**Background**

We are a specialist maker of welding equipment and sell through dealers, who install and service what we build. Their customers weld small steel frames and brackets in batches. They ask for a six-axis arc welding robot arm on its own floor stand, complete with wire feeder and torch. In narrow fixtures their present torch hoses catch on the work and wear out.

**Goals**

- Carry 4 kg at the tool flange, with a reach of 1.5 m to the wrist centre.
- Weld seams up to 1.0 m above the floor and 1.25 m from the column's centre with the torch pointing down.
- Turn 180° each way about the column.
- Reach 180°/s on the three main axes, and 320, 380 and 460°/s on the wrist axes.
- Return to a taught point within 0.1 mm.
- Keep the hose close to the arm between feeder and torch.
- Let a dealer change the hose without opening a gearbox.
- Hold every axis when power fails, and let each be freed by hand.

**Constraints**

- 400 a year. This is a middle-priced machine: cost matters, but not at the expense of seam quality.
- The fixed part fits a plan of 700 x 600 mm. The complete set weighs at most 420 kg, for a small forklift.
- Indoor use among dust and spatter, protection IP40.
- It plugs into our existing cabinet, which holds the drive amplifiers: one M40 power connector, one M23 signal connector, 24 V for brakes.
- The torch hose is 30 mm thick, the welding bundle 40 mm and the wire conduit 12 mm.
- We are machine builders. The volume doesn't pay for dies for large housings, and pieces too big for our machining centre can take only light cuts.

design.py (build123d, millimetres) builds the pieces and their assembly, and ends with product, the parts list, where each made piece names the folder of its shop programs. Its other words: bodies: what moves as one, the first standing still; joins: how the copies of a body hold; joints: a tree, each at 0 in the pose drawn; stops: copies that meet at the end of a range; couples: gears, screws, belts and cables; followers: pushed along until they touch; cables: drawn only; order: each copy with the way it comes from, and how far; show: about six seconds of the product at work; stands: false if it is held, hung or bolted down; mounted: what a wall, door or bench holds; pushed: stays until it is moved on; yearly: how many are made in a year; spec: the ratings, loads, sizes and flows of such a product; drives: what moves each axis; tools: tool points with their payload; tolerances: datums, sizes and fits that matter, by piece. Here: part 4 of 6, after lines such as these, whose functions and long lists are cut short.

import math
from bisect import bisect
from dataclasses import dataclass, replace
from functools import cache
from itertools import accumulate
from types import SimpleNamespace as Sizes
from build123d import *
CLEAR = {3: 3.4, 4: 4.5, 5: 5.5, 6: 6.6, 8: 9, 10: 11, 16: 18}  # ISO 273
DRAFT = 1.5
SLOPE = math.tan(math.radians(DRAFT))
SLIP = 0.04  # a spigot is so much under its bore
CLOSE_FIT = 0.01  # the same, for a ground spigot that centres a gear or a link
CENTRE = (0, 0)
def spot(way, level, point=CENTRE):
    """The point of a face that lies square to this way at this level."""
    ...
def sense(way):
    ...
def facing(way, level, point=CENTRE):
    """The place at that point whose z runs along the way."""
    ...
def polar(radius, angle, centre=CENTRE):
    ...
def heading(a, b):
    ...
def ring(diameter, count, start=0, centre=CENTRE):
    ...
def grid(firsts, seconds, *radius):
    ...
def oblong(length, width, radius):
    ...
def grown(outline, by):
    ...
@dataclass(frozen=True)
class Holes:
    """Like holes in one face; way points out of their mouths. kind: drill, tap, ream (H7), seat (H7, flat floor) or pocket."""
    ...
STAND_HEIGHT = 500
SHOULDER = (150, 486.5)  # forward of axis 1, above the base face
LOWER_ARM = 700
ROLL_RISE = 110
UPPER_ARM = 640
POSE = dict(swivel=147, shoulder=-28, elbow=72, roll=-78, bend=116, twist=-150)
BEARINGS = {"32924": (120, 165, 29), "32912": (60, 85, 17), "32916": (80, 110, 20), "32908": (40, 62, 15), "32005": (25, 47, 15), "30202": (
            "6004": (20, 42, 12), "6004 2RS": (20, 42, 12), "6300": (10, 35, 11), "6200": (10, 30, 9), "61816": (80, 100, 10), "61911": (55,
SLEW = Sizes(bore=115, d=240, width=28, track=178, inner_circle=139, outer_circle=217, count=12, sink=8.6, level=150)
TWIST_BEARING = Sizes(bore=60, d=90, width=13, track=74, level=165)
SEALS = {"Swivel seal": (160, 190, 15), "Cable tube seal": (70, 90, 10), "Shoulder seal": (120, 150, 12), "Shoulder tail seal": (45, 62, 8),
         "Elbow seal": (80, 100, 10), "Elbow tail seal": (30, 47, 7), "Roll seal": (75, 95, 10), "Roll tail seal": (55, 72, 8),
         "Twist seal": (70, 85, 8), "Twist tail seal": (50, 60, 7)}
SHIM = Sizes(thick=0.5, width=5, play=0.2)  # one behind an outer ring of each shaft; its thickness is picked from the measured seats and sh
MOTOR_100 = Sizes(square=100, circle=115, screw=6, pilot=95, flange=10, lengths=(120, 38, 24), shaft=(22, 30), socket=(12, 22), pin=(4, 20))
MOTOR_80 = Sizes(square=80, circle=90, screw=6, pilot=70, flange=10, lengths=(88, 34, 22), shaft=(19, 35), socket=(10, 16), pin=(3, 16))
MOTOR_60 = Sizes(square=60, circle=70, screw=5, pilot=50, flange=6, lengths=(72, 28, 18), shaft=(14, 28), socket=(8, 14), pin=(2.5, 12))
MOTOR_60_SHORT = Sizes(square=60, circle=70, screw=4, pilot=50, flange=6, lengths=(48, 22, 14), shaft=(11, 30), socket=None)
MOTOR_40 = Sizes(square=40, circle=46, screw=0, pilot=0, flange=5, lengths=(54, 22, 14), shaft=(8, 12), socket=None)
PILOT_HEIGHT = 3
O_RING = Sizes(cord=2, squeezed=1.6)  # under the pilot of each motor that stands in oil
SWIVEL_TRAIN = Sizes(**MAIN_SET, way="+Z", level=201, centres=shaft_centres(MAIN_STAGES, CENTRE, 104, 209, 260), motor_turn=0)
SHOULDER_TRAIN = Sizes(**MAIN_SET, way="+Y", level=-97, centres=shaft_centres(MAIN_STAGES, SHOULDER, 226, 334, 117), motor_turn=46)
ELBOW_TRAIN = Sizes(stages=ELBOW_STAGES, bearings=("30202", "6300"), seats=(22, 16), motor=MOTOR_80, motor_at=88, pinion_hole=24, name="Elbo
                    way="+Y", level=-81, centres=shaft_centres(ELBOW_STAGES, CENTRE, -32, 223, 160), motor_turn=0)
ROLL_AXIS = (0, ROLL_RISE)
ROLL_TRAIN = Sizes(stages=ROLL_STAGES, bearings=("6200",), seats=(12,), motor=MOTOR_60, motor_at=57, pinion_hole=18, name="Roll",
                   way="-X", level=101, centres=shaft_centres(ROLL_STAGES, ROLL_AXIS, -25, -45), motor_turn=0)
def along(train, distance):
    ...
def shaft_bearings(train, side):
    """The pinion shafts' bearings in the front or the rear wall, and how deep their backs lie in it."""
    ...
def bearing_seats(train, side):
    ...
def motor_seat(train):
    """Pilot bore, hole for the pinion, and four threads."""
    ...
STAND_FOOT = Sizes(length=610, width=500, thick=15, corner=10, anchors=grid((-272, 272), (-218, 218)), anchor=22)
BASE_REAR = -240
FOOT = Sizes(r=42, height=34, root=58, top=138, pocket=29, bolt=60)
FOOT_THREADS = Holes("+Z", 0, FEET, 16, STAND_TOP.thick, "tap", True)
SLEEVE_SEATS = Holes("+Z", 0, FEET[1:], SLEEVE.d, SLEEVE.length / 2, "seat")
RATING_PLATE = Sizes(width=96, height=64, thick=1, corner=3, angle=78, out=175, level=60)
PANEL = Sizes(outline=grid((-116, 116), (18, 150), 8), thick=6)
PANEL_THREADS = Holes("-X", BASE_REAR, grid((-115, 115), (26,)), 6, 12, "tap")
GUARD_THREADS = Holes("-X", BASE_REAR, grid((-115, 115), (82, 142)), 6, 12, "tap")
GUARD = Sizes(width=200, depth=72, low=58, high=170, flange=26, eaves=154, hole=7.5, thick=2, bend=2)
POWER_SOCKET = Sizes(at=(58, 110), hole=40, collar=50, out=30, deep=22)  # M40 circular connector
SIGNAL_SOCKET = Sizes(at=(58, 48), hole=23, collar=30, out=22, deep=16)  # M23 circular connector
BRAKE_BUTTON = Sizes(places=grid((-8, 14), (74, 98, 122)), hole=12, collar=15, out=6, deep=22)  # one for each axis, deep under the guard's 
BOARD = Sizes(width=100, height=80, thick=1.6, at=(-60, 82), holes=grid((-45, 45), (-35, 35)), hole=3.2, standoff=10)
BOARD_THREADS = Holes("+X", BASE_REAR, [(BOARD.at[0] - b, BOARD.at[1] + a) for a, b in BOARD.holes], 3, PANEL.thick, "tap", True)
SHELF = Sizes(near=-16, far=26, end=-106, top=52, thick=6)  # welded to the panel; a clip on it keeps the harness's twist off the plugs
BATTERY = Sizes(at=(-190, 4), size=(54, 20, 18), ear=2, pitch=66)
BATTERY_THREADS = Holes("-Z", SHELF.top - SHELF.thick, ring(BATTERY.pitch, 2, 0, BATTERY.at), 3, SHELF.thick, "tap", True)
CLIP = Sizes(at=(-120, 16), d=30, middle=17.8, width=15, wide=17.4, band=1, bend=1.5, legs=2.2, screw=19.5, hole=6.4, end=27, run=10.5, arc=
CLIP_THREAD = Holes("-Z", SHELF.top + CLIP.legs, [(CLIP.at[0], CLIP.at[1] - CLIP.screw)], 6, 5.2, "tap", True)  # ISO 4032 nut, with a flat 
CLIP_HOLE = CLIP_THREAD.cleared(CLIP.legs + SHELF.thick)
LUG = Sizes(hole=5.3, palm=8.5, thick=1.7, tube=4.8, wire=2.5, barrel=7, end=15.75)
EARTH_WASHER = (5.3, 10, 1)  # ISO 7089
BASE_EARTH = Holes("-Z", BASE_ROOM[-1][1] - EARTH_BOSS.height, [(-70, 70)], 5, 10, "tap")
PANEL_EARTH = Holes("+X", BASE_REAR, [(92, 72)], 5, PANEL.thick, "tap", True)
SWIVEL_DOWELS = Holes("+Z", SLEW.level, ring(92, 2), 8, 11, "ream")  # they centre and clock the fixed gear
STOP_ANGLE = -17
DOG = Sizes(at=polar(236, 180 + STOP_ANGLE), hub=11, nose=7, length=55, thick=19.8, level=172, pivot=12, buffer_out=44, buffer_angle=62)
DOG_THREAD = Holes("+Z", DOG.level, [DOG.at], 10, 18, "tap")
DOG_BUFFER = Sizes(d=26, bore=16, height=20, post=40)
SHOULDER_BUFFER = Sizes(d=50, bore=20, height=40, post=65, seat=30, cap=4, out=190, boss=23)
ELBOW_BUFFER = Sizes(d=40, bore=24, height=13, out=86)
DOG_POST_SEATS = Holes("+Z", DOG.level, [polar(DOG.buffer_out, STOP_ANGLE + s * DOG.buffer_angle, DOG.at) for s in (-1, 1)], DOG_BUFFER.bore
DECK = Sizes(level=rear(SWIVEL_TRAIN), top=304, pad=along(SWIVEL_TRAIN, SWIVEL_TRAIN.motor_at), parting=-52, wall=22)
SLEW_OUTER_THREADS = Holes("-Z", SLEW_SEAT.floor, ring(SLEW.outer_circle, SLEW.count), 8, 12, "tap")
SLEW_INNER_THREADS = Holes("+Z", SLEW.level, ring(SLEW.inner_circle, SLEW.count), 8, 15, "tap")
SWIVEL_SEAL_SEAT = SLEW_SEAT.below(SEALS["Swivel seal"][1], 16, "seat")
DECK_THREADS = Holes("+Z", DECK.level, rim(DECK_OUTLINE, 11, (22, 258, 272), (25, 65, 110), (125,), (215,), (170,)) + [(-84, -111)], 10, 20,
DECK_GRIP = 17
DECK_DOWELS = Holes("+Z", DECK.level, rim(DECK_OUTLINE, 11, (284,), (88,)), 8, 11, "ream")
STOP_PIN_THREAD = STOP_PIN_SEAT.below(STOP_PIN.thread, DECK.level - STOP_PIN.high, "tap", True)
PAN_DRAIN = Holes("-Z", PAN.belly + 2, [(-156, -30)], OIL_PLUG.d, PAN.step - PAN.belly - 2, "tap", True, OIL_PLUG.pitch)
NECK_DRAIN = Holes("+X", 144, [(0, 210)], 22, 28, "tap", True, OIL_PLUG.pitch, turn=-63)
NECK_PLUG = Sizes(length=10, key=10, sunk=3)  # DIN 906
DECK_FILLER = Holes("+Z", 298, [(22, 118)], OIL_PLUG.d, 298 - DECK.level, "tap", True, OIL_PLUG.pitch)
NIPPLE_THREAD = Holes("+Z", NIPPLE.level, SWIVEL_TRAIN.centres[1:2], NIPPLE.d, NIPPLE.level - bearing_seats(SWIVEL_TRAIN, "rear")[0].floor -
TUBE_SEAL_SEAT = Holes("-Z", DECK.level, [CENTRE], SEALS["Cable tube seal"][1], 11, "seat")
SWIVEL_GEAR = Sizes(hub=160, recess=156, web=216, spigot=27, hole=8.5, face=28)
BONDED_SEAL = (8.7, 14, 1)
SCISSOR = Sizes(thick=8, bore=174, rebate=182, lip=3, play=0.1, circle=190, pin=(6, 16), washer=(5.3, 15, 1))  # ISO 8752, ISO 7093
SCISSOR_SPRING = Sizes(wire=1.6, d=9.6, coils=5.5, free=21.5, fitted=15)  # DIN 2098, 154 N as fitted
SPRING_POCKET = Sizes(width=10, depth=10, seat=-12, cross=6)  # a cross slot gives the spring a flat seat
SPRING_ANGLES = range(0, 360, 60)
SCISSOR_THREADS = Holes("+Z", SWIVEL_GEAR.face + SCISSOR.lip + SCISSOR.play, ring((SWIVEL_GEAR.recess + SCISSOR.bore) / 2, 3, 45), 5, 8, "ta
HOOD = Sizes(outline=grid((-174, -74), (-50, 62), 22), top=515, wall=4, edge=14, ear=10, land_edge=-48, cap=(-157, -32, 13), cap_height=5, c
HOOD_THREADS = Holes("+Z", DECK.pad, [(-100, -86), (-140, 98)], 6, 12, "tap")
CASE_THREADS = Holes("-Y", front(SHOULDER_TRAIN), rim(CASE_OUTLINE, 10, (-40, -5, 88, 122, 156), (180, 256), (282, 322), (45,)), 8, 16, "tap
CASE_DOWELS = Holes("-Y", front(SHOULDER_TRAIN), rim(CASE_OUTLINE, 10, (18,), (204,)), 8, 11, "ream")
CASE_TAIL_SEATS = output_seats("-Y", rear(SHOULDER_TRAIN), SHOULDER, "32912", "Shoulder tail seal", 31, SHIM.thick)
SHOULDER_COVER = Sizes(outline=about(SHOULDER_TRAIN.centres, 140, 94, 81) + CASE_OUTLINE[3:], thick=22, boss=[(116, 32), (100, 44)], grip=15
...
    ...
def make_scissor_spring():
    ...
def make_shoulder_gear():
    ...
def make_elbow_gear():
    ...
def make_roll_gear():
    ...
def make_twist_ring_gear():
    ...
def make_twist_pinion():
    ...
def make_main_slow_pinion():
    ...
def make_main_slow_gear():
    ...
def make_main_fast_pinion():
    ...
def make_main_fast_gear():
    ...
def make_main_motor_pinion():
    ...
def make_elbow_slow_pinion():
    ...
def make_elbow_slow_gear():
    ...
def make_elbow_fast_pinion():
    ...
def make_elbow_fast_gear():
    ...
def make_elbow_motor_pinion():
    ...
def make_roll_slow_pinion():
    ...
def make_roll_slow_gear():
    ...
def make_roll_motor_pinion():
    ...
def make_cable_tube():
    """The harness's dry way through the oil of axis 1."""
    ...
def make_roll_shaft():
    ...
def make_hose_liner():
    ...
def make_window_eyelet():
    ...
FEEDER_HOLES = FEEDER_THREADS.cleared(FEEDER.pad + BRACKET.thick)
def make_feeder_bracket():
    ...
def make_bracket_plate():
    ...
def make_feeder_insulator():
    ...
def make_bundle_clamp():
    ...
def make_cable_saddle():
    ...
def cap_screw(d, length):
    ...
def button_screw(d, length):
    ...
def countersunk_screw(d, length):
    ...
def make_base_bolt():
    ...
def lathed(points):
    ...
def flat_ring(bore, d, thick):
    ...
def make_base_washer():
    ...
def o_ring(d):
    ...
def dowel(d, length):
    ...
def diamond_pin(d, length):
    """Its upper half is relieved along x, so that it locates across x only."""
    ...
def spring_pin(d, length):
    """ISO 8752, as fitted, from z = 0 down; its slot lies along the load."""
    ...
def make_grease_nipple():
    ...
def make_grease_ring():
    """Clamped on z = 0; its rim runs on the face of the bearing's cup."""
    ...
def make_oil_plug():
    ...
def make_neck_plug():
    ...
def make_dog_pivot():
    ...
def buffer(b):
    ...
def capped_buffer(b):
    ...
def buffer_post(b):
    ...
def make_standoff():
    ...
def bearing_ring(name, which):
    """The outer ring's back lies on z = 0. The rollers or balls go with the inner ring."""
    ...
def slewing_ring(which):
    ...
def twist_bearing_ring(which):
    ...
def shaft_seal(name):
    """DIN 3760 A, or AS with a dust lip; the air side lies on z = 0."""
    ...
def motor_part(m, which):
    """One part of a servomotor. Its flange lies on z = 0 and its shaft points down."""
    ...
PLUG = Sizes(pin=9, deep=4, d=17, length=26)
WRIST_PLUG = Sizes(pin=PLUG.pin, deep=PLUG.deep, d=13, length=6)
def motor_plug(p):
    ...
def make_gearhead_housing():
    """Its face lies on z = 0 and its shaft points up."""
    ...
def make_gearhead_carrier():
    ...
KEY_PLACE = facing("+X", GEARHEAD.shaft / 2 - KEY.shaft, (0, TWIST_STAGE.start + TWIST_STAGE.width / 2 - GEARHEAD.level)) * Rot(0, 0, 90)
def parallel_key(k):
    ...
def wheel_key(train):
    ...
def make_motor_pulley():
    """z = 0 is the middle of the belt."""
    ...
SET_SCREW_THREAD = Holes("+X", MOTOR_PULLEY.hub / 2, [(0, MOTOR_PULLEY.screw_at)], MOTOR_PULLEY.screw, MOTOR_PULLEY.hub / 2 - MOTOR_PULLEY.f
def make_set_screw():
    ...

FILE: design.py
def make_belt():
    line = [(*BEND_MOTOR, BELT_RADII[0]), (*BEND_AXIS, BELT_RADII[1])]
    with BuildPart() as belt:
        for by, mode in ((BELT.back, Mode.ADD), (-BELT.land, Mode.SUBTRACT)):
            extrude(sketch("Y", BELT.level, grown(line, by)), BELT.width / 2, both=True, mode=mode)
    return belt.part


def panel_unit(s):
    """A socket or button with its collar on z = 0."""
    return lathed([(0, -s.deep), (s.hole / 2, -s.deep), (s.hole / 2, 0), (s.collar / 2, 0), (s.collar / 2, 3), (s.hole / 2, 3), (s.hole / 2, s.out), (s.hole / 2 - 2, s.out), (s.hole / 2 - 2, 5), (0, 5)])


def hexagon_nut(d, flats, height, insert=0):
    with BuildPart() as nut:
        add(hexagon(flats, 0, height))
        if insert:
            add(prism("Z", [(0, 0, 0.47 * flats)], height, height + insert, insert / 2))
        Hole(d / 2)
    return nut.part


def panel_nut(s):
    return hexagon_nut(s.hole, s.hole + 5, 4)

def eared_box(b, screw):
    """A box on z = 0 with a screw lug at both ends of x."""
    length, width = sorted(b.size[:2])[::-1]
    with BuildPart() as box:
        add(prism("Z", oblong(length, width, 3), 0, b.size[2], 2))
        add(prism("Z", grid((-b.pitch / 2, b.pitch / 2), (0,), screw + 1), 0, b.ear))
        drill(Holes("+Z", b.ear, ring(b.pitch, 2), CLEAR[screw], b.ear, through=True))
    return box.part


def gland_place(name):
    """The foot of one of the junction box's glands."""
    way, point, _ = GLANDS[name]
    return facing(way, {"Y": JUNCTION.ys, "Z": JUNCTION.zs}[way[1]][sense(way) > 0], point)


def make_junction_box():
    j, (low, high) = JUNCTION, JUNCTION.zs
    outline = grid(*((a + j.corner, b - j.corner) for a, b in (j.xs, j.ys)), j.corner)
    with BuildPart() as box:
        add([prism("Z", outline, low + j.lid, high, 2), prism("Z", grown(outline, -1), low + j.lid - 1, low + j.lid), prism("Z", outline, low + j.lid - 1, low, 2)])
        drill(Holes("-Z", low, grid(*((a + 9, b - 9) for a, b in (j.xs, j.ys))), 8, 4, "pocket"))  # wells of the lid's captive screws
        add([prism("Y", grid((x,), (z, high - 4), 6), j.ys[0], j.ys[0] + j.ear) for x, z in JUNCTION_THREADS.points])
        drill(JUNCTION_THREADS.cleared(j.ear))
        for name, (*_, g) in GLANDS.items():
            add([gland_place(name) * part for part in (hexagon(g.flats, 0, 0.6 * g.length), prism("Z", [(0, 0, 0.46 * g.flats)], 0.6 * g.length, g.length, 2.5))])
    return box.part


def clip_band(c):
    r, bend, upper_leg = c.middle - c.band / 2, c.bend + c.band / 2, c.legs - c.band / 2
    fall = math.degrees(math.asin((c.middle - upper_leg - bend) / (r + bend)))
    knee = polar(r + bend, fall)[0]
    with BuildPart() as clip:
        with BuildLine(Plane.XZ) as path:
            Line((c.end, c.band / 2), (0, c.band / 2))
            CenterArc((0, c.middle), r, -90, -270 - fall)
            CenterArc((knee, upper_leg + bend), bend, 180 - fall, 90 + fall)
            Line((knee, upper_leg), (c.end, upper_leg))
        with BuildSketch(Plane((c.end, 0, c.band / 2), x_dir=(0, 1, 0), z_dir=(-1, 0, 0))):
            Rectangle(c.width, c.band)
        sweep(path=path.line)
        fillet(clip.edges().filter_by(Axis.Z).group_by(Axis.X)[-1], 0.4 * c.width)
        drill(Holes("+Z", c.legs + 3, [(c.screw, 0)], c.hole, c.legs + 3, through=True))
    return clip.part


def clip_liner(c):
    """A rubber channel that grips the band's edges."""
    with BuildPart() as liner:
        with BuildSketch(Plane.YZ) as channel:
            for width, low, high, mode in ((c.wide, -0.8, c.middle - c.d / 2, Mode.ADD), (c.width + 0.1, -0.05, c.band + 0.05, Mode.SUBTRACT), (c.width - 4, -1, 0, Mode.SUBTRACT)):
                with Locations((0, (low + high) / 2)):
                    Rectangle(width, high - low, mode=mode)
        extrude(amount=c.run)
        revolve(channel.sketch, Axis((0, 0, c.middle), (0, 1, 0)), c.arc)
        split(bisect_by=Plane.XY)
    return liner.part


def cable_tie(post, held, head):
    """Drawn tight round a post and the cables that lie on it; its head stands on the place given."""
    outline, (length, height, width) = post + grown(held, -TIE.squeeze), TIE.head
    with BuildPart() as tie:
        add([prism("Z", grown(outline, TIE.thick), -TIE.width / 2, TIE.width / 2), head * block((-length / 2, length / 2), (0, height), (-width / 2, width / 2))])
        cut(prism("Z", outline, -width, width))
    return tie.part


def make_liner_tie():
    return cable_tie([(LINER.offset, 0, LINER_NECK.r)], [(*c.at, c.d / 2) for c in WRIST_CABLES], Pos(LINER.offset, LINER_NECK.r + TIE.play))


def make_spiral_tie():
    return cable_tie(TIE_POST, SPIRAL_CABLES, Pos(-TIE.head[0] / 2 - TIE.play, 0) * Rot(0, 0, 180))


def make_earth_lug():
    g = LUG
    with BuildPart() as lug:
        add(prism("Z", grid((0, 6), (0,), g.palm / 2), 0, g.thick))
        add(prism("X", [(0, g.wire, g.tube / 2)], g.end - g.barrel, g.end))
        Hole(g.hole / 2)
    return lug.part


def make_cap_plug():
    """Its six fingers snap in behind the cap."""
    p, r = CAP_PLUG, CAP_PLUG.hole / 2 - 0.05
    with BuildPart() as plug:
        revolve(half_section([(0, 0), (r - p.wall, 0), (r - p.wall, -p.deep), (r - p.barb, -p.deep), (r + p.barb, -ARM_COVER_THICK - 0.8), (r, -ARM_COVER_THICK - 0.1), (r, 0),
                              (p.head / 2, 0), (p.head / 2, p.tall), (0, p.tall)]))
        cut(*(Rot(0, 0, a) * block((-p.head, p.head), (-1.3, 1.3), (-p.deep, -0.8)) for a in (0, 60, 120)))
    return plug.part


def make_measurement_board():
    with BuildPart() as board:
        with BuildSketch():
            Rectangle(BOARD.width, BOARD.height)
            with Locations(*BOARD.holes):
                Circle(BOARD.hole / 2, mode=Mode.SUBTRACT)
        extrude(amount=BOARD.thick)
    return board.part


def make_wire_feeder():
    f = FEEDER
    side, floor = f.width / 2, FEEDER_THREADS.level
    with BuildPart() as feeder:
        add(block((f.rear, f.front), (-side, side), (floor, f.top)))
        chamfer(feeder.edges().filter_by(Axis.X).group_by(Axis.Z)[-1], f.edge)
        fillet(feeder.edges(), 6)
        plan = grid((f.rear + 6, f.front - 6), (6 - side, side - 6), 6)
        cut(prism("Z", grown(plan, 1), f.lid, f.lid + f.seam) - prism("Z", grown(plan, -f.seam), f.lid, f.lid + f.seam))  # seam of the lid
        cut(prism("Y", grid((f.rear + 38, f.front - 26), (floor + 22, ROLL_RISE + 18), 12), -side, 24 - side))  # bay of the feed rolls
        for x, z in grid((-222, -176), (ROLL_RISE - 34, ROLL_RISE + 4)):
            add([prism("Y", [(x, z, r)], 24 - side, y - side, 2) for r, y in ((18, 10), (7, 3))])
        add(prism("Y", [(-282, ROLL_RISE - 6, 26)], 24 - side, 2 - side, 4))  # pressure knob
        add(prism("X", [(*ROLL_AXIS, f.outlet[0] / 2)], f.front, f.front + f.outlet[1], 5))  # torch coupling
        add([prism("X", [(y, z, r)], f.rear, f.rear - f.inlet, 3) for y, z, r in FEEDER_INLETS])
        add([prism("X", [(y, z, 6)], f.front, f.front + f.nipple, 2) for y, z in WATER_NIPPLES])
        drill(FEEDER_THREADS)
    return feeder.part


FEEDER_INLETS = [(0, BRACKET.top + BUNDLE_CLAMP.height, 25), (0, ROLL_RISE + 4, 10)]
WATER_NIPPLES = [(40, 100), (40, 132)]
NECK_END = TORCH.length + TORCH.straight
NOZZLE = Pos(0, 0, NECK_END) * Rot(0, TORCH.bend, 0) * Pos(0, 0, TORCH.bent)


def coupling(d, length):
    """The end of a line that goes to the welding supply."""
    with BuildPart() as plug:
        revolve(turned((0, (d, 0.8 * length), (0.6 * d, length))))
    return plug.part


def make_torch_mount():
    t = TORCH
    with BuildPart() as mount:
        revolve(turned((-t.gland[1], (t.gland[0], -t.pilot), (FLANGE.bore - SLIP, 0), (t.flange, t.flange_thick), (t.mount, 20), (t.mount - 4, 26), (t.mount, t.length))))
        drill(replace(on_lathe(TORCH_THREADS.cleared(t.flange_thick)), level=t.flange_thick), Holes("+Z", t.flange_thick, TORCH_DOWEL.points, TORCH_DOWEL.d, t.flange_thick, through=True))
    return mount.part


def make_torch_neck():
    t = TORCH
    with BuildPart() as neck:
        with BuildLine():
            FilletPolyline((0, 0, t.length + t.nut[1]), (0, 0, NECK_END), NOZZLE.position, radius=60)
        sweep(sketch("Z", t.length + t.nut[1], [(0, 0, t.neck / 2)]))
        add(prism("Z", [(0, 0, t.nut[0] / 2)], t.length, t.length + t.nut[1], 3))
    return neck.part


def make_torch_nozzle():
    """Gas nozzle round the contact tip, with the collar of its insulator."""
    r, length, collar, wide = TORCH.nozzle[0] / 2, TORCH.nozzle[1], TORCH.band[0] / 2, TORCH.band[1]
    return lathed([(0, 0), (collar - 1, 0), (collar, 1), (collar, wide), (r - 1, wide), (r - 1, wide + 2), (r, wide + 2), (r, length - 16), (r - 3, length), (r - 4.5, length), (r - 2, length - 16), (r - 2, 20), (4, 20), (4, length - 6), (2, length - 1), (0, length - 1)])


# ---------------------------------------------------------------- where everything stands
BASE = Pos(0, 0, STAND_HEIGHT) * Rot(0, 0, 180)
HOUSING = BASE * Rot(0, 0, POSE["swivel"])
LOWER = HOUSING * Pos(spot("Y", 0, SHOULDER)) * Rot(0, POSE["shoulder"], 0)
ELBOW = LOWER * Pos(0, 0, LOWER_ARM) * Rot(0, POSE["elbow"], 0)
UPPER = ELBOW * Pos(0, 0, ROLL_RISE) * Rot(POSE["roll"], 0, 0)
BEND = UPPER * Pos(UPPER_ARM, 0, 0) * Rot(0, POSE["bend"], 0)
TWIST = BEND * Rot(POSE["twist"], 0, 0)
LINKS = {"base": BASE, "turning housing": HOUSING, "lower arm": LOWER, "elbow housing": ELBOW, "upper arm": UPPER, "wrist": BEND, "flange": TWIST}
TOOL = TWIST * facing("+X", TORCH_THREADS.level)
ROLL = UPPER * facing("+X", 0)
HOLLOW = TWIST * facing("+X", 0)
REDUCER_PLACE = facing("-Y", REDUCER.level)
PULLEY_PLACE = UPPER * facing("+Y", REDUCER_INPUT, BEND_AXIS)
PLATE_PLACE = UPPER * facing("-Y", MOTOR_PLATE.level + MOTOR_PLATE.thick, BEND_MOTOR)
GEARHEAD_PLACE = BEND * facing("+X", GEARHEAD.level, TWIST_MOTOR)
BOARD_PLACE = BASE * facing("+X", BASE_REAR + BOARD.standoff, BOARD.at) * Rot(0, 0, 90)
CLIP_PLACE = BASE * facing("+Z", SHELF.top, CLIP.at) * Rot(0, 0, -90)
LUG_PLACES = [BASE * BASE_EARTH.places()[0] * Rot(0, 0, 180), BASE * PANEL_EARTH.places()[0] * Rot(0, 0, 175)]
TRUNK_CLIPS = [("turning housing", CASE_CLIP_THREAD), *(("lower arm", h) for h in ARM_CLIP_THREADS)]
TRUNK_CLIP_PLACES = [LINKS[link] * h.places()[0] * Pos(-TRUNK_CLIP.screw, 0, 0) for link, h in TRUNK_CLIPS]
LOOP_CLIP_PLACE = ELBOW * LOOP_CLIP_THREAD.places()[0] * Rot(0, 0, 90) * Pos(-LOOP_CLIP.screw, 0, 0)
REEL_PLACE = BEND * Rot(0, -REEL.turn, 0)
SPIRAL_TIE_PLACES = [UPPER * RING_TIE_PLACE, REEL_PLACE * HUB_TIE_PLACE]
RATING_PLACE = BASE * Rot(0, 0, RATING_PLATE.angle) * Pos(RATING_PLATE.out - RATING_PLATE.level * SLOPE, 0, RATING_PLATE.level) * Rot(0, -DRAFT, 0) * facing("+X", 0)
JAW_PLACE = ELBOW * facing("+X", BUNDLE_CLAMP.at, FEEDER_INLETS[0])
BUNDLE_PLUG_PLACE = facing("-X", -20, (470, BUNDLE_PLUG[0] / 2))
CONDUIT_PLUG_PLACE = facing("-Y", -260, (-520, CONDUIT_PLUG[0] / 2))
PANEL_UNITS = {"Power socket": POWER_SOCKET, "Signal socket": SIGNAL_SOCKET}


def reducer_part(which):
    """The flange's seat lies on z = 0; the output looks up."""
    u = REDUCER
    low = u.out + 1 - u.length
    with BuildPart() as part:
        if which == "housing":
            revolve(turned((-u.depth, (u.body - SLIP, 0), (u.d, u.flange), (u.body, u.out - u.pilot)), (-u.depth, (u.shaft + 0.9, 2), (u.face + 0.9, u.out - u.pilot))))
            drill(Holes("+Z", u.flange, ring(u.circle, u.count), CLEAR[4], u.flange, through=True))
        elif which == "output":
            revolve(turned((2.3, (u.face - CLOSE_FIT, u.out)), (2.3, (u.shaft + 0.9, u.out))))
            drill(REDUCER_TAPS[which], replace(POD_DOWEL, way="+Z", level=u.out, depth=POD_DOWEL.depth + 1))
        else:
            revolve(turned((low, (u.stub - SLIP, -u.depth - 0.4), (u.shaft, u.out + 1)), (low, (u.bore, u.out + 1))))
            drill(REDUCER_TAPS[which])
    return part.part


REDUCER_TAPS = {"output": replace(REDUCER_OUTPUT_THREADS, way="+Z", level=REDUCER.out), "input shaft": replace(PULLEY_THREADS, way="-Z", level=REDUCER.out + 1 - REDUCER.length)}


def meshed(place, wheel, stage):
    """A pinion's place, turned so that its teeth fall into the wheel's gaps."""
    bearing = lambda a, b: math.degrees(math.atan2((v := (a.inverse() * b).position).Y, v.X))
    mirrored = 1 if Plane(place).z_dir.dot(Plane(wheel).z_dir) > 0 else -1
    return place * Rot(0, 0, bearing(place, wheel) - (180 - mirrored * bearing(wheel, place) * stage.wheel) / stage.pinion)


def mounted(train, link, output):
    """The train on its link, with the places of its output gear, pinion shafts, motor pinion and motor."""
    shafts = [output]
    for stage, centre in zip(train.stages, train.centres[1:]):
        shafts.append(meshed(LINKS[link] * facing(train.way, train.level, centre), shafts[-1], stage))
    motor = LINKS[link] * facing(train.way, along(train, train.motor_at), train.centres[-1]) * Rot(0, 0, train.motor_turn)
    return Sizes(**vars(train), link=link, shafts=shafts, motor_place=motor)


T1 = mounted(SWIVEL_TRAIN, "turning housing", BASE * facing("+Z", SWIVEL_TRAIN.level))
T2 = mounted(SHOULDER_TRAIN, "turning housing", LOWER * facing("+Y", SHOULDER_TRAIN.level))
T3 = mounted(ELBOW_TRAIN, "elbow housing", LOWER * facing("+Y", ELBOW_TRAIN.level, ARM_HUBS[1].at))
T4 = mounted(ROLL_TRAIN, "elbow housing", UPPER * facing("-X", ROLL_TRAIN.level))
TRAINS = (T1, T2, T3, T4)
MOTORS = {  # frame, place, link, as sold, grams
    "Swivel motor": (MOTOR_100, T1.motor_place, T1.link, "AC servomotor 1.5 kW, 4.9 N m, with shaft seal, 24 V brake 8 N m and resolver", 6000),
    "Shoulder motor": (MOTOR_100, T2.motor_place * Rot(0, 0, 90), T2.link, "AC servomotor 2 kW, 6.8 N m, with shaft seal, 24 V brake 12 N m and resolver", 6800),
    "Elbow motor": (MOTOR_80, T3.motor_place * Rot(0, 0, -90), T3.link, "AC servomotor 750 W, 2.4 N m, with shaft seal, 24 V brake 4 N m and resolver", 3000),
    "Roll motor": (MOTOR_60, T4.motor_place * Rot(0, 0, -90), T4.link, "AC servomotor 300 W, 0.95 N m, with shaft seal, 24 V brake 1.5 N m and resolver", 1500),
    "Bend motor": (MOTOR_60_SHORT, PLATE_PLACE * Pos(0, 0, MOTOR_PLATE.thick) * Rot(0, 0, 90), "upper arm", "AC servomotor 200 W, 0.64 N m, with 24 V brake 1 N m and resolver", 1100),
    "Twist motor": (MOTOR_40, BEND * facing("-X", GEARHEAD.level - GEARHEAD.length, TWIST_MOTOR), "wrist",
                    "AC servomotor 100 W, 0.32 N m, with planetary gearbox 20 to 1, 24 V brake 0.4 N m and resolver", 650),
}
POCKET_PLACES = [T1.shafts[0] * Rot(0, 0, turn) * Pos(SCISSOR.circle / 2, SPRING_POCKET.seat, SWIVEL_GEAR.face - SPRING_POCKET.depth) for turn in SPRING_ANGLES]  # the foot of each spring's seat
MOTOR_PULLEY_PLACE = MOTORS["Bend motor"][1] * facing("-Z", MOTOR_PLATE.level - BELT.level)
CARRIER_PLACE = meshed(GEARHEAD_PLACE, HOLLOW, TWIST_STAGE)
MOTOR_SHARES = {"stator": 0.55, "rotor": 0.22, "brake": 0.17, "resolver": 0.06}
BEARING_PLACES = {name: [] for name in BEARINGS}  # link of the outer ring, place


def in_seat(link, holes, depth=None):
    return LINKS[link] * holes.places(-(depth or holes.depth))[0]


for t in TRAINS:
    for side in ("front", "rear"):
        for (name, deep), holes in zip(shaft_bearings(t, side), bearing_seats(t, side)):
            BEARING_PLACES[name].append((t.link, in_seat(t.link, holes, deep)))
SEAL_PLACES = {"Swivel seal": (T1.link, replace(SWIVEL_SEAL_SEAT.from_behind(), depth=SEALS["Swivel seal"][2])), "Cable tube seal": (T1.link, TUBE_SEAL_SEAT), "Twist tail seal": ("wrist", TWIST_TAIL_SEAT), "Twist seal": ("wrist", TWIST_SEAL_SEAT.from_behind())}
OUTPUTS = [(T2, "32924", "Shoulder seal", SHOULDER_SEATS), (T2, "32912", "Shoulder tail seal", CASE_TAIL_SEATS), (T3, "32916", "Elbow seal", ELBOW_SEATS),
           (T3, "32908", "Elbow tail seal", ELBOW_TAIL_SEATS), (T4, "61816", "Roll seal", ROLL_SEATS), (T4, "61911", "Roll tail seal", ROLL_TAIL_SEATS)]
for t, name, seal_name, seats in OUTPUTS:
    BEARING_PLACES[name].append((t.link, in_seat(t.link, seats[0], BEARINGS[name][2])))
    SEAL_PLACES[seal_name] = (t.link, seats[1])
SHIM_SEATS = {}  # by diameter: link, seat
for link, holes in [*((t.link, h) for t in TRAINS for h in bearing_seats(t, "rear")), *((t.link, seats[0]) for t, *_, seats in OUTPUTS[1::2]), ("wrist", TWIST_SEAT)]:
    SHIM_SEATS.setdefault(round(holes.d), []).append((link, holes))

SADDLES = [("turning housing", DECK_SADDLE_THREADS), *(("lower arm", h) for h in ARM_SADDLE_THREADS), ("elbow housing", BRACKET_SADDLE_THREADS)]
SCREW_FORMS = {"ISO4762": cap_screw, "ISO7380": button_screw, "ISO10642": countersunk_screw}


def screwed(link, threads, grip, length, form="ISO4762", frame=None):
    return Sizes(link=link, places=[(frame or LINKS[link]) * p for p in threads.places(grip)], form=form, d=threads.d, length=length)


SCREWS = {  # cap screws are of class 12.9
    "Panel screw": screwed("base", PANEL_THREADS, PANEL.thick, 16),
    "Guard screw": screwed("base", GUARD_THREADS, PANEL.thick + GUARD.thick, 16),
    "Board screw": screwed("base", BOARD_THREADS, BOARD.standoff + BOARD.thick, 6),
    "Battery screw": screwed("base", BATTERY_THREADS, BATTERY.ear, 6),
    "Clip screw": screwed("base", CLIP_THREAD, CLIP_HOLE.depth, 16),
    "Base earth screw": screwed("base", BASE_EARTH, LUG.thick + EARTH_WASHER[2], 10),
    "Panel earth screw": screwed("base", PANEL_EARTH, LUG.thick + EARTH_WASHER[2], 8),
    "Swivel gear screw": screwed("base", SLEW_INNER_THREADS, SWIVEL_GEAR.web + BONDED_SEAL[2] - SLEW.level, 80),
    "Scissor screw": screwed("base", SCISSOR_THREADS, SCISSOR.washer[2], 8, "ISO7380", frame=T1.shafts[0]),
    "Slewing ring screw": screwed(T1.link, SLEW_OUTER_THREADS, SLEW.width - SLEW.sink, 30),
    "Deck screw": screwed(T1.link, DECK_THREADS, DECK_GRIP, 35),
    "Hood screw": screwed(T1.link, HOOD_THREADS, HOOD.ear, 20),
    "Swivel motor screw": screwed(T1.link, motor_seat(T1)[2], MOTOR_100.flange, 20),
    "Shoulder motor screw": screwed(T2.link, motor_seat(T2)[2], MOTOR_100.flange, 20),
    "Shoulder cover screw": screwed(T2.link, CASE_THREADS, SHOULDER_COVER.grip, 30),
    "Shoulder hub screw": screwed("lower arm", hub_holes(ARM_HUBS[0]).bolts, ARM_HUBS[0].grip, 35),
    "Elbow hub screw": screwed("lower arm", hub_holes(ARM_HUBS[1]).bolts, ARM_HUBS[1].grip, 30),
    "Shoulder cap screw": screwed("lower arm", hub_holes(ARM_HUBS[0]).cover, ARM_COVER_THICK, 10, "ISO7380"),
    "Elbow cap screw": screwed("lower arm", hub_holes(ARM_HUBS[1]).cover, ARM_COVER_THICK, 10, "ISO7380"),
    "Elbow stop screw": screwed("lower arm", ARM_STOP_THREADS, STOP_BLOCK.grip, 20),
    "Elbow cover screw": screwed(T3.link, ELBOW_THREADS, ELBOW_COVER.grip, 25),
    "Elbow motor screw": screwed(T3.link, motor_seat(T3)[2], MOTOR_80.flange, 20),
    "Roll cover screw": screwed(T4.link, ROLL_THREADS, ROLL_COVER.grip, 25),
    "Roll motor screw": screwed(T4.link, motor_seat(T4)[2], MOTOR_60.flange, 16),
    "Junction box screw": screwed(T3.link, JUNCTION_THREADS, JUNCTION.ear, 12),
    "Loop clip screw": screwed(T3.link, LOOP_CLIP_THREAD, LOOP_CLIP.legs, 10),
    "Harness bracket screw": screwed(T3.link, HARNESS_BRACKET_THREADS, HARNESS_BRACKET.thick, 16, "ISO7380"),
    "Feeder bracket screw": screwed(T3.link, FEEDER_LUG_THREADS, BRACKET.plate, 20),
    "Feeder screw": screwed(T3.link, FEEDER_THREADS, FEEDER_HOLES.depth, 25),

    "Bundle clamp screw": screwed(T3.link, BUNDLE_CLAMP_THREADS, 2 * BUNDLE_CLAMP.height + BRACKET.thick, 80),
    "Upper arm screw": screwed("upper arm", ROLL_SHAFT_THREADS, DRUM_FACE.floor - ROLL_SHAFT.end, 25),
    "Reducer screw": screwed("upper arm", REDUCER_THREADS, REDUCER.flange, 16),
    "Bend motor screw": screwed("upper arm", MOTOR_PLATE_MOTOR_THREADS, MOTOR_60_SHORT.flange, 10, frame=PLATE_PLACE),
    "Motor plate screw": screwed("upper arm", MOTOR_PLATE_THREADS, MOTOR_PLATE.thick, 10),
    "Belt cover screw": screwed("upper arm", BELT_COVER_THREADS, BELT_COVER.flange, 12),
    "Duct screw": screwed("upper arm", DUCT_THREADS, DUCT.foot, 10),
    "Pulley screw": screwed("bend input", PULLEY_THREADS, PULLEY.length, 20, frame=PULLEY_PLACE),
    "Wrist screw": screwed("wrist", REDUCER_OUTPUT_THREADS, POD_SLEEVE_SEAT.depth, 16),
    "Reel screw": screwed("wrist", REEL_THREAD, REEL_HOLE.depth, 12, frame=REEL_PLACE),
    "Wrist lid screw": screwed("wrist", LID_THREADS, POD.lid, 8, "ISO7380"),
    "Retainer screw": screwed("wrist", RETAINER_THREADS, RETAINER.grip, 16),
    "Gearhead screw": screwed("wrist", GEARHEAD_THREADS, GEARHEAD_HOLES.depth, 50),
    "Ring gear screw": screwed("flange", RING_GEAR_THREADS, FLANGE_GRIP, 35),
    "Adapter screw": screwed("flange", FLANGE_THREADS, ADAPTER_THICK, 16, "ISO10642"),
    "Torch screw": screwed("flange", TORCH_THREADS, TORCH.flange_thick, 12),
}
DOWELS = {8: [(T1.link, DECK_DOWELS), (T2.link, CASE_DOWELS), ("base", SWIVEL_DOWELS)], 6: [(T3.link, ELBOW_DOWELS), (T4.link, ROLL_DOWELS)]}
DOWEL_LENGTH = {8: 20, 6: 16, 5: 14}
CLOCKING = {  # beside the spigot, one diamond pin sets each link's angle on its shaft: link, hole that it is pressed into, length, depth, spigot's centre, piece
    "Shoulder dowel": ("lower arm", hub_holes(ARM_HUBS[0]).dowel, 16, 8, ARM_HUBS[0].at, "Lower arm"),
    "Elbow dowel": ("lower arm", hub_holes(ARM_HUBS[1]).dowel, 14, 7, ARM_HUBS[1].at, "Lower arm"),
    "Roll dowel": ("upper arm", ROLL_DOWEL, 14, 7, CENTRE, "Roll shaft"),
    "Wrist dowel": ("wrist", POD_DOWEL, 10, 5, CENTRE, "Wrist body"),
    "Torch dowel": ("flange", TORCH_DOWEL, 12, 8, CENTRE, "Torch adapter")}
OIL_PLUGS = [(T1.link, PAN_DRAIN), (T1.link, DECK_FILLER), (T2.link, SHOULDER_PLUGS), (T3.link, ELBOW_PLUG), (T4.link, ROLL_PLUG)]


def locating_pins(d, k):
    """Each cover sits on a round dowel (0) and on a diamond pin (1), whose relief looks at the dowel."""
    length = DOWEL_LENGTH[d]
    return [LINKS[link] * h.places(-length / 2)[k] * Rot(0, 0, heading(*h.points)) * (dowel, diamond_pin)[k](d, length) for link, h in DOWELS[d]]


def clocking_dowel(name):
    """Its relief looks at the spigot."""
    link, hole, length, depth, centre, _ = CLOCKING[name]
    spigot = (hole.places()[0].inverse() * facing(hole.way, hole.level, centre)).position
    return in_seat(link, hole, depth) * Rot(0, 0, heading(CENTRE, tuple(spigot))) * diamond_pin(hole.d, length)


def bush_places(train, name):
    """Both ends of an output gear."""
    steps = GEARS[name].inner
    return train.shafts[0] * facing("-Z", steps[0]), train.shafts[0] * facing("+Z", steps[-1][1])


def screws(name):
    s = SCREWS[name]
    return [place * SCREW_FORMS[s.form](s.d, s.length) for place in s.places]


def bearings(name, which):
    return [place * bearing_ring(name, which) for _, place in BEARING_PLACES[name]]


def seal(name):
    return in_seat(*SEAL_PLACES[name]) * shaft_seal(name)


def shims(d):
    return [in_seat(*place) * flat_ring(d - 2 * SHIM.width, d - SHIM.play, SHIM.thick) for place in SHIM_SEATS[d]]


def motor_rings(*trains):
    return [t.motor_place * Pos(0, 0, -PILOT_HEIGHT - O_RING.squeezed / 2) * o_ring(t.motor.pilot) for t in trains]


def motor(name, which):
    return MOTORS[name][1] * motor_part(MOTORS[name][0], which)


def rotor(train):
    """Turned with its pinion."""
    return train.shafts[-1] * Pos(0, 0, train.motor_at) * motor_part(train.motor, "rotor")


def pinion_pin(train):
    m = train.motor
    return train.shafts[-1] * cross_hole(m, m.pin[1], train.motor_at - m.shaft[1]).places()[0] * Rot(0, 0, 90) * spring_pin(*m.pin)


def plug_places(name):
    frame, place = MOTORS[name][:2]
    return [place * facing("+Y", frame.square / 2, (0, z)) for z in plug_levels(frame)]


def middle(points):
    return tuple(sum(v) / len(points) for v in zip(*points))


def both(piece, *places):
    return [place * piece for place in places]


if __name__ == "__main__":
    assembly = Compound(children=[
        BASE * Pos(0, 0, -STAND_HEIGHT) * make_stand_foot(),  # Stand foot-1
        *both(make_stand_wall(), *(BASE * Pos(0, 0, STAND_FOOT.thick - STAND_HEIGHT) * Rot(0, 0, a) for a in (0, 180))),  # Stand wall
        BASE * make_stand_top(),  # Stand top-1
        *both(make_guide_sleeve(), *(BASE * p for p in SLEEVE_SEATS.places(-SLEEVE_SEATS.depth))),  # Guide sleeve
        BASE * make_base(),  # Base-1
        *both(make_base_washer(), *(BASE * p for p in FOOT_THREADS.places(FOOT.height))),  # Base washer
        *both(make_base_bolt(), *(BASE * p for p in FOOT_THREADS.places(FOOT.height + 3))),  # Base bolt
        RATING_PLACE * make_rating_plate(),  # Rating plate-1
        BASE * make_connector_panel(),  # Connector panel-1
        BASE * make_connector_guard(),  # Connector guard-1
        BASE * make_cable_shelf(),  # Cable shelf-1
        CLIP_PLACE * clip_band(CLIP),  # Clip band-1
        CLIP_PLACE * clip_liner(CLIP),  # Clip liner-1
        *both(clip_band(TRUNK_CLIP), *TRUNK_CLIP_PLACES),  # Trunk clip band
        *both(clip_liner(TRUNK_CLIP), *TRUNK_CLIP_PLACES),  # Trunk clip liner
        *[LINKS[link] * h.places(TRUNK_CLIP.legs)[0] * cap_screw(h.d, 10) for link, h in TRUNK_CLIPS],  # Trunk clip screw
        *both(make_shoulder_bush(), *bush_places(T2, "shoulder_gear")),  # Shoulder bush
        *both(make_elbow_bush(), *bush_places(T3, "elbow_gear")),  # Elbow bush
        bush_places(T2, "shoulder_gear")[1] * make_shoulder_trunk_collar(),  # Shoulder trunk collar-1
        bush_places(T3, "elbow_gear")[1] * make_elbow_trunk_collar(),  # Elbow trunk collar-1
        BASE * CLIP_THREAD.mating().places()[0] * hexagon_nut(6, 10, CLIP_THREAD.depth),  # Clip nut-1
        *both(make_earth_lug(), *LUG_PLACES),  # Earth lug
        *both(flat_ring(*EARTH_WASHER), *(place * Pos(0, 0, LUG.thick) for place in LUG_PLACES)),  # Earth washer
        BASE * facing("-X", BASE_REAR - PANEL.thick, POWER_SOCKET.at) * panel_unit(POWER_SOCKET),  # Power socket-1
        BASE * facing("+X", BASE_REAR, POWER_SOCKET.at) * panel_nut(POWER_SOCKET),  # Power socket nut-1
        BASE * facing("-X", BASE_REAR - PANEL.thick, SIGNAL_SOCKET.at) * panel_unit(SIGNAL_SOCKET),  # Signal socket-1
        BASE * facing("+X", BASE_REAR, SIGNAL_SOCKET.at) * panel_nut(SIGNAL_SOCKET),  # Signal socket nut-1
        *both(panel_unit(BRAKE_BUTTON), *(BASE * facing("-X", BASE_REAR - PANEL.thick, p) for p in BRAKE_BUTTON.places)),  # Brake release button
        *both(panel_nut(BRAKE_BUTTON), *(BASE * facing("+X", BASE_REAR, p) for p in BRAKE_BUTTON.places)),  # Brake release button nut
        *both(make_standoff(), *(BASE * p for p in BOARD_THREADS.places())),  # Standoff
        BOARD_PLACE * make_measurement_board(),  # Measurement board-1
        BASE * facing("-Z", BATTERY_THREADS.level, BATTERY.at) * eared_box(BATTERY, 3),  # Battery-1
        BASE * facing("+Z", DOG.level + 0.1, DOG.at) * Rot(0, 0, STOP_ANGLE) * make_stop_dog(),  # Stop dog-1
        BASE * DOG_THREAD.places()[0] * make_dog_pivot(),  # Dog pivot-1
        *both(buffer_post(DOG_BUFFER), *(BASE * p for p in DOG_POST_SEATS.places(-DOG_POST_SEATS.depth))),  # Long post
        *both(buffer_post(SHOULDER_BUFFER), *(HOUSING * p for p in SHOULDER_POST_SEATS.places(-SHOULDER_POST_SEATS.depth))),  # Shoulder post
        *both(buffer(DOG_BUFFER), *(BASE * p for p in DOG_POST_SEATS.places())),  # Dog buffer
        BASE * Pos(0, 0, SLEW.level) * slewing_ring("inner"),  # Slewing bearing inner ring-1
        HOUSING * Pos(0, 0, SLEW.level) * slewing_ring("outer"),  # Slewing bearing outer ring-1
        T1.shafts[0] * make_swivel_gear(),  # Swivel gear-1
        T1.shafts[0] * make_scissor_ring(),  # Scissor ring-1
        *both(spring_pin(*SCISSOR.pin), *(place * Pos(0, SCISSOR_SPRING.fitted + SCISSOR.pin[0] / 2, 0.5) * Rot(180, 0, 0) for place in POCKET_PLACES)),  # Scissor pin
        *both(make_scissor_spring(), *(place * facing("+Y", 0, (0, SCISSOR_SPRING.d / 2)) for place in POCKET_PLACES)),  # Scissor spring
        *both(flat_ring(*SCISSOR.washer), *(T1.shafts[0] * p for p in SCISSOR_THREADS.places())),  # Scissor washer
        BASE * make_cable_tube(),  # Cable tube-1
        HOUSING * make_swivel_pan(),  # Swivel pan-1
        HOUSING * NECK_DRAIN.places(-NECK_PLUG.sunk)[0] * make_neck_plug(),  # Neck plug-1
        HOUSING * STOP_PIN_THREAD.places()[0] * make_stop_pin(),  # Stop pin-1
        HOUSING * make_turning_housing(),  # Turning housing-1
        HOUSING * make_harness_grommet(),  # Harness grommet-1
        HOUSING * NIPPLE_THREAD.places()[0] * make_grease_nipple(),  # Grease nipple-1
        T1.shafts[1] * Pos(0, 0, DECK.level - T1.level) * make_grease_ring(),  # Grease ring-1
        HOUSING * make_motor_hood(),  # Motor hood-1
        *both(make_plug_collar(), *(HOUSING * p for p in HOOD_HOLES.places(-HOOD.collar))),  # Plug collar
        HOUSING * make_shoulder_cover(),  # Shoulder cover-1
        *both(make_main_slow_pinion(), T1.shafts[1], T2.shafts[1]),  # Main slow pinion
        *both(make_main_slow_gear(), T1.shafts[1], T2.shafts[1]),  # Main slow gear
        *both(make_main_fast_pinion(), T1.shafts[2], T2.shafts[2]),  # Main fast pinion
        *both(make_main_fast_gear(), T1.shafts[2], T2.shafts[2]),  # Main fast gear
        *both(make_main_motor_pinion(), T1.shafts[3], T2.shafts[3]),  # Main motor pinion
        T2.shafts[0] * make_shoulder_gear(),  # Shoulder gear-1
        *both(capped_buffer(SHOULDER_BUFFER), *(HOUSING * p for p in SHOULDER_POST_SEATS.places())),  # Shoulder buffer
        ELBOW * facing("-Y", ELBOW_FACE, ELBOW_PEG.at) * buffer(ELBOW_BUFFER),  # Elbow buffer-1
        LOWER * make_lower_arm(),  # Lower arm-1
        LOWER * make_stop_block(),  # Stop block-1
        LOWER * make_shoulder_cap(),  # Shoulder cap-1
        LOWER * make_elbow_cap(),  # Elbow cap-1
        LOWER * CAP_PLUG_HOLE.places()[0] * make_cap_plug(),  # Cap plug-1
        LOWER * make_lower_window_plug(),  # Lower window plug-1
        LOWER * make_upper_window_plug(),  # Upper window plug-1
        T3.shafts[0] * make_elbow_gear(),  # Elbow gear-1
        ELBOW * make_elbow_housing(),  # Elbow housing-1
        ELBOW * make_elbow_cover(),  # Elbow cover-1
        T3.shafts[1] * make_elbow_slow_pinion(),  # Elbow slow pinion-1
        T3.shafts[1] * make_elbow_slow_gear(),  # Elbow slow gear-1
        T3.shafts[2] * make_elbow_fast_pinion(),  # Elbow fast pinion-1
        T3.shafts[2] * make_elbow_fast_gear(),  # Elbow fast gear-1
        T3.shafts[3] * make_elbow_motor_pinion(),  # Elbow motor pinion-1
        ELBOW * make_roll_cover(),  # Roll cover-1
        ROLL * make_roll_shaft(),  # Roll shaft-1
        ROLL * make_hose_liner(),  # Hose liner-1
        ROLL * Pos(0, 0, LINER_NECK.tie) * make_liner_tie(),  # Liner tie-1
        LOOP_CLIP_PLACE * clip_band(LOOP_CLIP),  # Loop clip band-1
        LOOP_CLIP_PLACE * clip_liner(LOOP_CLIP),  # Loop clip liner-1
        ROLL * make_window_eyelet(),  # Window eyelet-1
        ROLL * Pos(0, 0, DRUM_COLLAR.start) * make_drum_collar(),  # Drum collar-1
        T4.shafts[0] * make_roll_gear(),  # Roll gear-1
        T4.shafts[1] * make_roll_slow_pinion(),  # Roll slow pinion-1
        T4.shafts[1] * make_roll_slow_gear(),  # Roll slow gear-1
        T4.shafts[2] * make_roll_motor_pinion(),  # Roll motor pinion-1
        ELBOW * make_harness_bracket(),  # Harness bracket-1
        ELBOW * make_junction_box(),  # Junction box-1
        ELBOW * make_bracket_plate(),  # Bracket plate-1
        ELBOW * make_feeder_bracket(),  # Feeder bracket-1
        ELBOW * make_feeder_insulator(),  # Feeder insulator-1
        ELBOW * make_wire_feeder(),  # Wire feeder-1
        *both(make_bundle_clamp(), JAW_PLACE * Rot(0, 0, 180), JAW_PLACE),  # Bundle clamp
        *both(hexagon_nut(6, 10, BUNDLE_CLAMP_THREADS.depth, 1.8), *(ELBOW * p for p in BUNDLE_CLAMP_THREADS.mating().places())),  # Bundle clamp nut
        BUNDLE_PLUG_PLACE * coupling(*BUNDLE_PLUG),  # Bundle plug-1
        CONDUIT_PLUG_PLACE * coupling(*CONDUIT_PLUG),  # Conduit plug-1
        UPPER * make_upper_arm(),  # Upper arm-1
        UPPER * make_belt_cover(),  # Belt cover-1
        UPPER * make_cable_duct(),  # Cable duct-1
        REEL_PLACE * make_cable_reel(),  # Cable reel-1
        REEL_PLACE * REEL_THREAD.mating().places()[0] * hexagon_nut(REEL_THREAD.d, *REEL_COLLAR.nut),  # Reel nut-1
        *both(make_spiral_tie(), *SPIRAL_TIE_PLACES),  # Spiral tie
        PLATE_PLACE * make_motor_plate(),  # Motor plate-1
        MOTOR_PULLEY_PLACE * make_motor_pulley(),  # Motor pulley-1
        MOTOR_PULLEY_PLACE * SET_SCREW_THREAD.places()[0] * make_set_screw(),  # Pulley set screw-1
        UPPER * make_belt(),  # Timing belt-1
        PULLEY_PLACE * make_reducer_pulley(),  # Reducer pulley-1
        UPPER * Pos(UPPER_ARM, 0, 0) * REDUCER_PLACE * reducer_part("housing"),  # Bend reducer housing-1
        UPPER * Pos(UPPER_ARM, 0, 0) * REDUCER_PLACE * reducer_part("input shaft"),  # Bend reducer input shaft-1
        BEND * REDUCER_PLACE * reducer_part("output"),  # Bend reducer output-1

        BEND * make_wrist_body(),  # Wrist body-1
        BEND * facing("+Y", 0) * make_wrist_sleeve(),  # Wrist sleeve-1
        BEND * make_wrist_lid(),  # Wrist lid-1
        BEND * make_bearing_retainer(),  # Bearing retainer-1
        GEARHEAD_PLACE * make_gearhead_housing(),  # Gearhead housing-1
        CARRIER_PLACE * make_gearhead_carrier(),  # Gearhead carrier-1
        CARRIER_PLACE * KEY_PLACE * parallel_key(KEY),  # Pinion key-1
        CARRIER_PLACE * Pos(0, 0, -GEARHEAD.level) * make_twist_pinion(),  # Twist pinion-1
        HOLLOW * make_twist_ring_gear(),  # Twist ring gear-1
        BEND * facing("+X", TWIST_BEARING.level) * twist_bearing_ring("outer"),  # Twist bearing outer ring-1
        TWIST * facing("+X", TWIST_BEARING.level) * twist_bearing_ring("inner"),  # Twist bearing inner ring-1
        HOLLOW * make_tool_flange(),  # Tool flange-1
        TWIST * FLANGE_DOWEL.places(-DOWEL_LENGTH[5] / 2)[0] * dowel(5, DOWEL_LENGTH[5]),  # Flange dowel-1
        HOLLOW * make_torch_adapter(),  # Torch adapter-1
        TOOL * make_torch_mount(),  # Torch mount-1
        TOOL * make_torch_neck(),  # Torch neck-1
        TOOL * NOZZLE * make_torch_nozzle(),  # Torch nozzle-1
        motor("Swivel motor", "stator"),  # Swivel motor stator-1
        rotor(T1),  # Swivel motor rotor-1
        motor("Swivel motor", "brake"),  # Swivel motor brake-1
        motor("Swivel motor", "resolver"),  # Swivel motor resolver-1
        motor("Shoulder motor", "stator"),  # Shoulder motor stator-1
        rotor(T2),  # Shoulder motor rotor-1
        motor("Shoulder motor", "brake"),  # Shoulder motor brake-1
        motor("Shoulder motor", "resolver"),  # Shoulder motor resolver-1
        motor("Elbow motor", "stator"),  # Elbow motor stator-1
        rotor(T3),  # Elbow motor rotor-1
        motor("Elbow motor", "brake"),  # Elbow motor brake-1
        motor("Elbow motor", "resolver"),  # Elbow motor resolver-1
        motor("Roll motor", "stator"),  # Roll motor stator-1
        rotor(T4),  # Roll motor rotor-1
        motor("Roll motor", "brake"),  # Roll motor brake-1
        motor("Roll motor", "resolver"),  # Roll motor resolver-1
        motor("Bend motor", "stator"),  # Bend motor stator-1
        motor("Bend motor", "rotor"),  # Bend motor rotor-1
        motor("Bend motor", "brake"),  # Bend motor brake-1
        motor("Bend motor", "resolver"),  # Bend motor resolver-1
        motor("Twist motor", "stator"),  # Twist motor stator-1
        motor("Twist motor", "rotor"),  # Twist motor rotor-1
        motor("Twist motor", "brake"),  # Twist motor brake-1
        motor("Twist motor", "resolver"),  # Twist motor resolver-1
        *bearings("32924", "outer"),  # Bearing 32924 outer ring
        *bearings("32924", "inner"),  # Bearing 32924 inner ring
        *bearings("32912", "outer"),  # Bearing 32912 outer ring
        *bearings("32912", "inner"),  # Bearing 32912 inner ring
        *bearings("32916", "outer"),  # Bearing 32916 outer ring
        *bearings("32916", "inner"),  # Bearing 32916 inner ring
        *bearings("32908", "outer"),  # Bearing 32908 outer ring
        *bearings("32908", "inner"),  # Bearing 32908 inner ring
        *bearings("32005", "outer"),  # Bearing 32005 outer ring
        *bearings("32005", "inner"),  # Bearing 32005 inner ring
        *bearings("30202", "outer"),  # Bearing 30202 outer ring
        *bearings("30202", "inner"),  # Bearing 30202 inner ring
        *bearings("6004", "outer"),  # Bearing 6004 outer ring
        *bearings("6004", "inner"),  # Bearing 6004 inner ring
        *bearings("6004 2RS", "outer"),  # Bearing 6004 2RS outer ring
        *bearings("6004 2RS", "inner"),  # Bearing 6004 2RS inner ring
        *bearings("6300", "outer"),  # Bearing 6300 outer ring
        *bearings("6300", "inner"),  # Bearing 6300 inner ring
        *bearings("6200", "outer"),  # Bearing 6200 outer ring
        *bearings("6200", "inner"),  # Bearing 6200 inner ring
        *bearings("61816", "outer"),  # Bearing 61816 outer ring
        *bearings("61816", "inner"),  # Bearing 61816 inner ring
        *bearings("61911", "outer"),  # Bearing 61911 outer ring
        *bearings("61911", "inner"),  # Bearing 61911 inner ring
        *[pinion_pin(t) for t in (T1, T2)],  # Main cross pin
        pinion_pin(T3),  # Elbow cross pin-1
        pinion_pin(T4),  # Roll cross pin-1
        *[wheel_key(t) for t in (T1, T2)],  # Main key
        wheel_key(T3),  # Elbow key-1
        *shims(30),  # Shim 30
        *shims(35),  # Shim 35
        *shims(42),  # Shim 42
        *shims(47),  # Shim 47
        *shims(62),  # Shim 62
        *shims(80),  # Shim 80
        *shims(85),  # Shim 85
        *shims(90),  # Shim 90
        *motor_rings(T1, T2),  # Main motor O-ring
        *motor_rings(T3),  # Elbow motor O-ring
        *motor_rings(T4),  # Roll motor O-ring
        *both(flat_ring(*BONDED_SEAL), *(BASE * p for p in SLEW_INNER_THREADS.places(SWIVEL_GEAR.web - SLEW.level))),  # Sealing washer
        seal("Swivel seal"),  # Swivel seal-1
        seal("Cable tube seal"),  # Cable tube seal-1
        seal("Shoulder seal"),  # Shoulder seal-1
        seal("Shoulder tail seal"),  # Shoulder tail seal-1
        seal("Elbow seal"),  # Elbow seal-1
        seal("Elbow tail seal"),  # Elbow tail seal-1
        seal("Roll seal"),  # Roll seal-1
        seal("Roll tail seal"),  # Roll tail seal-1
        seal("Twist seal"),  # Twist seal-1
        seal("Twist tail seal"),  # Twist tail seal-1
        *both(motor_plug(PLUG), *(p for name in list(MOTORS)[:4] for p in plug_places(name))),  # Motor plug
        *both(motor_plug(WRIST_PLUG), *(p for name in list(MOTORS)[4:] for p in plug_places(name))),  # Wrist plug
        *both(make_cable_saddle(), *(LINKS[link] * facing(h.way, h.level, middle(h.points)) * Pos(0, 0, SADDLE.height) * Rot(a, 0, 0) for link, h in SADDLES for a in (-90, 90))),  # Cable saddle
        *[LINKS[link] * p * cap_screw(5, 25) for link, h in SADDLES for p in h.places(2 * SADDLE.height)],  # Saddle screw
        *both(make_oil_plug(), *(LINKS[link] * p for link, h in OIL_PLUGS for p in h.places())),  # Oil plug
        *locating_pins(8, 0),  # Large dowel
        *locating_pins(8, 1),  # Large diamond pin
        *locating_pins(6, 0),  # Small dowel
        *locating_pins(6, 1),  # Small diamond pin
        clocking_dowel("Shoulder dowel"),  # Shoulder dowel-1
        clocking_dowel("Elbow dowel"),  # Elbow dowel-1
        clocking_dowel("Roll dowel"),  # Roll dowel-1
        clocking_dowel("Wrist dowel"),  # Wrist dowel-1
        clocking_dowel("Torch dowel"),  # Torch dowel-1
        *screws("Panel screw"),  # Panel screw
        *screws("Guard screw"),  # Guard screw
        *screws("Board screw"),  # Board screw
        *screws("Battery screw"),  # Battery screw
        *screws("Clip screw"),  # Clip screw
        *screws("Base earth screw"),  # Base earth screw
        *screws("Panel earth screw"),  # Panel earth screw
        *screws("Swivel gear screw"),  # Swivel gear screw
        *screws("Scissor screw"),  # Scissor screw
        *screws("Slewing ring screw"),  # Slewing ring screw
        *screws("Deck screw"),  # Deck screw
        *screws("Hood screw"),  # Hood screw
        *screws("Swivel motor screw"),  # Swivel motor screw
        *screws("Shoulder motor screw"),  # Shoulder motor screw
        *screws("Shoulder cover screw"),  # Shoulder cover screw
        *screws("Shoulder hub screw"),  # Shoulder hub screw
        *screws("Elbow hub screw"),  # Elbow hub screw
        *screws("Shoulder cap screw"),  # Shoulder cap screw
        *screws("Elbow cap screw"),  # Elbow cap screw
        *screws("Elbow stop screw"),  # Elbow stop screw
        *screws("Elbow cover screw"),  # Elbow cover screw
        *screws("Elbow motor screw"),  # Elbow motor screw
        *screws("Roll cover screw"),  # Roll cover screw
        *screws("Roll motor screw"),  # Roll motor screw
        *screws("Junction box screw"),  # Junction box screw
        *screws("Loop clip screw"),  # Loop clip screw
        *screws("Harness bracket screw"),  # Harness bracket screw
        *screws("Feeder bracket screw"),  # Feeder bracket screw
        *screws("Feeder screw"),  # Feeder screw
        *screws("Bundle clamp screw"),  # Bundle clamp screw
        *screws("Upper arm screw"),  # Upper arm screw
        *screws("Reducer screw"),  # Reducer screw
        *screws("Bend motor screw"),  # Bend motor screw
        *screws("Motor plate screw"),  # Motor plate screw
        *screws("Belt cover screw"),  # Belt cover screw
        *screws("Duct screw"),  # Duct screw
        *screws("Pulley screw"),  # Pulley screw
        *screws("Wrist screw"),  # Wrist screw
        *screws("Reel screw"),  # Reel screw
        *screws("Wrist lid screw"),  # Wrist lid screw
        *screws("Retainer screw"),  # Retainer screw
        *screws("Gearhead screw"),  # Gearhead screw
        *screws("Ring gear screw"),  # Ring gear screw
        *screws("Adapter screw"),  # Adapter screw
        *screws("Torch screw"),  # Torch screw
    ])


# ---------------------------------------------------------------- the product
ORANGE, BLACK, STEEL, EARTH_WIRE = "#e8481c paint", "black paint", "ground steel", "#8cb82a plastic"
IRON, ALLOY, SHEET, GEAR_STEEL = "ductile iron", "aluminium A356", "mild steel S235", "case-hardening steel 16MnCr5"
MADE = [(IRON, ORANGE, ["Base", "Swivel pan", "Turning housing", "Shoulder cover", "Lower arm"]),
        (ALLOY, ORANGE, ["Motor hood", "Elbow housing", "Elbow cover", "Roll cover", "Upper arm", "Belt cover", "Wrist body"]),
        (SHEET, BLACK, ["Stand foot", "Stand wall", "Stand top", "Connector panel", "Cable shelf", "Connector guard", "Feeder bracket", "Bracket plate"]),
        (SHEET, ORANGE, ["Harness bracket"]), (SHEET, "zinc steel", ["Motor plate"]), ("aluminium 6061-T6", ORANGE, ["Cable saddle"]),
        ("aluminium 5052-H32", ORANGE, ["Shoulder cap", "Elbow cap", "Wrist lid"]), ("aluminium 5052-H32", "aluminium", ["Rating plate"]),
        ("aluminium 6061-T6", "aluminium", ["Reducer pulley", "Wrist sleeve", "Bundle clamp"]), ("aluminium 6061-T6", "black anodised aluminium", ["Bearing retainer", "Torch adapter"]),
        ("alloy steel 42CrMo4", "zinc steel", ["Stop pin"]), ("steel C45", "zinc steel", ["Guide sleeve"]), ("steel C45", "blackened steel", ["Stop dog"]), ("steel C45", "bright steel", ["Cable tube"]),
        ("alloy steel 42CrMo4", STEEL, ["Roll shaft", "Tool flange"]), (GEAR_STEEL, STEEL, [name.replace("_", " ").capitalize() for name in GEARS]),
        ("acetal (POM)", "black plastic", ["Feeder insulator"]), ("FR4", "green", ["Measurement board"]),
        ("spring steel", "bright steel", ["Scissor spring"]), ("PA12", "black plastic", ["Hose liner", "Window eyelet", "Cable duct", "Cable reel"]), ("PA6", "black plastic", ["Shoulder bush", "Elbow bush"]),
        ("rubber NBR", "black rubber", ["Harness grommet", "Shoulder trunk collar", "Elbow trunk collar", "Lower window plug", "Upper window plug", "Plug collar", "Drum collar"]), ("steel C45", "zinc steel", ["Stop block"])]
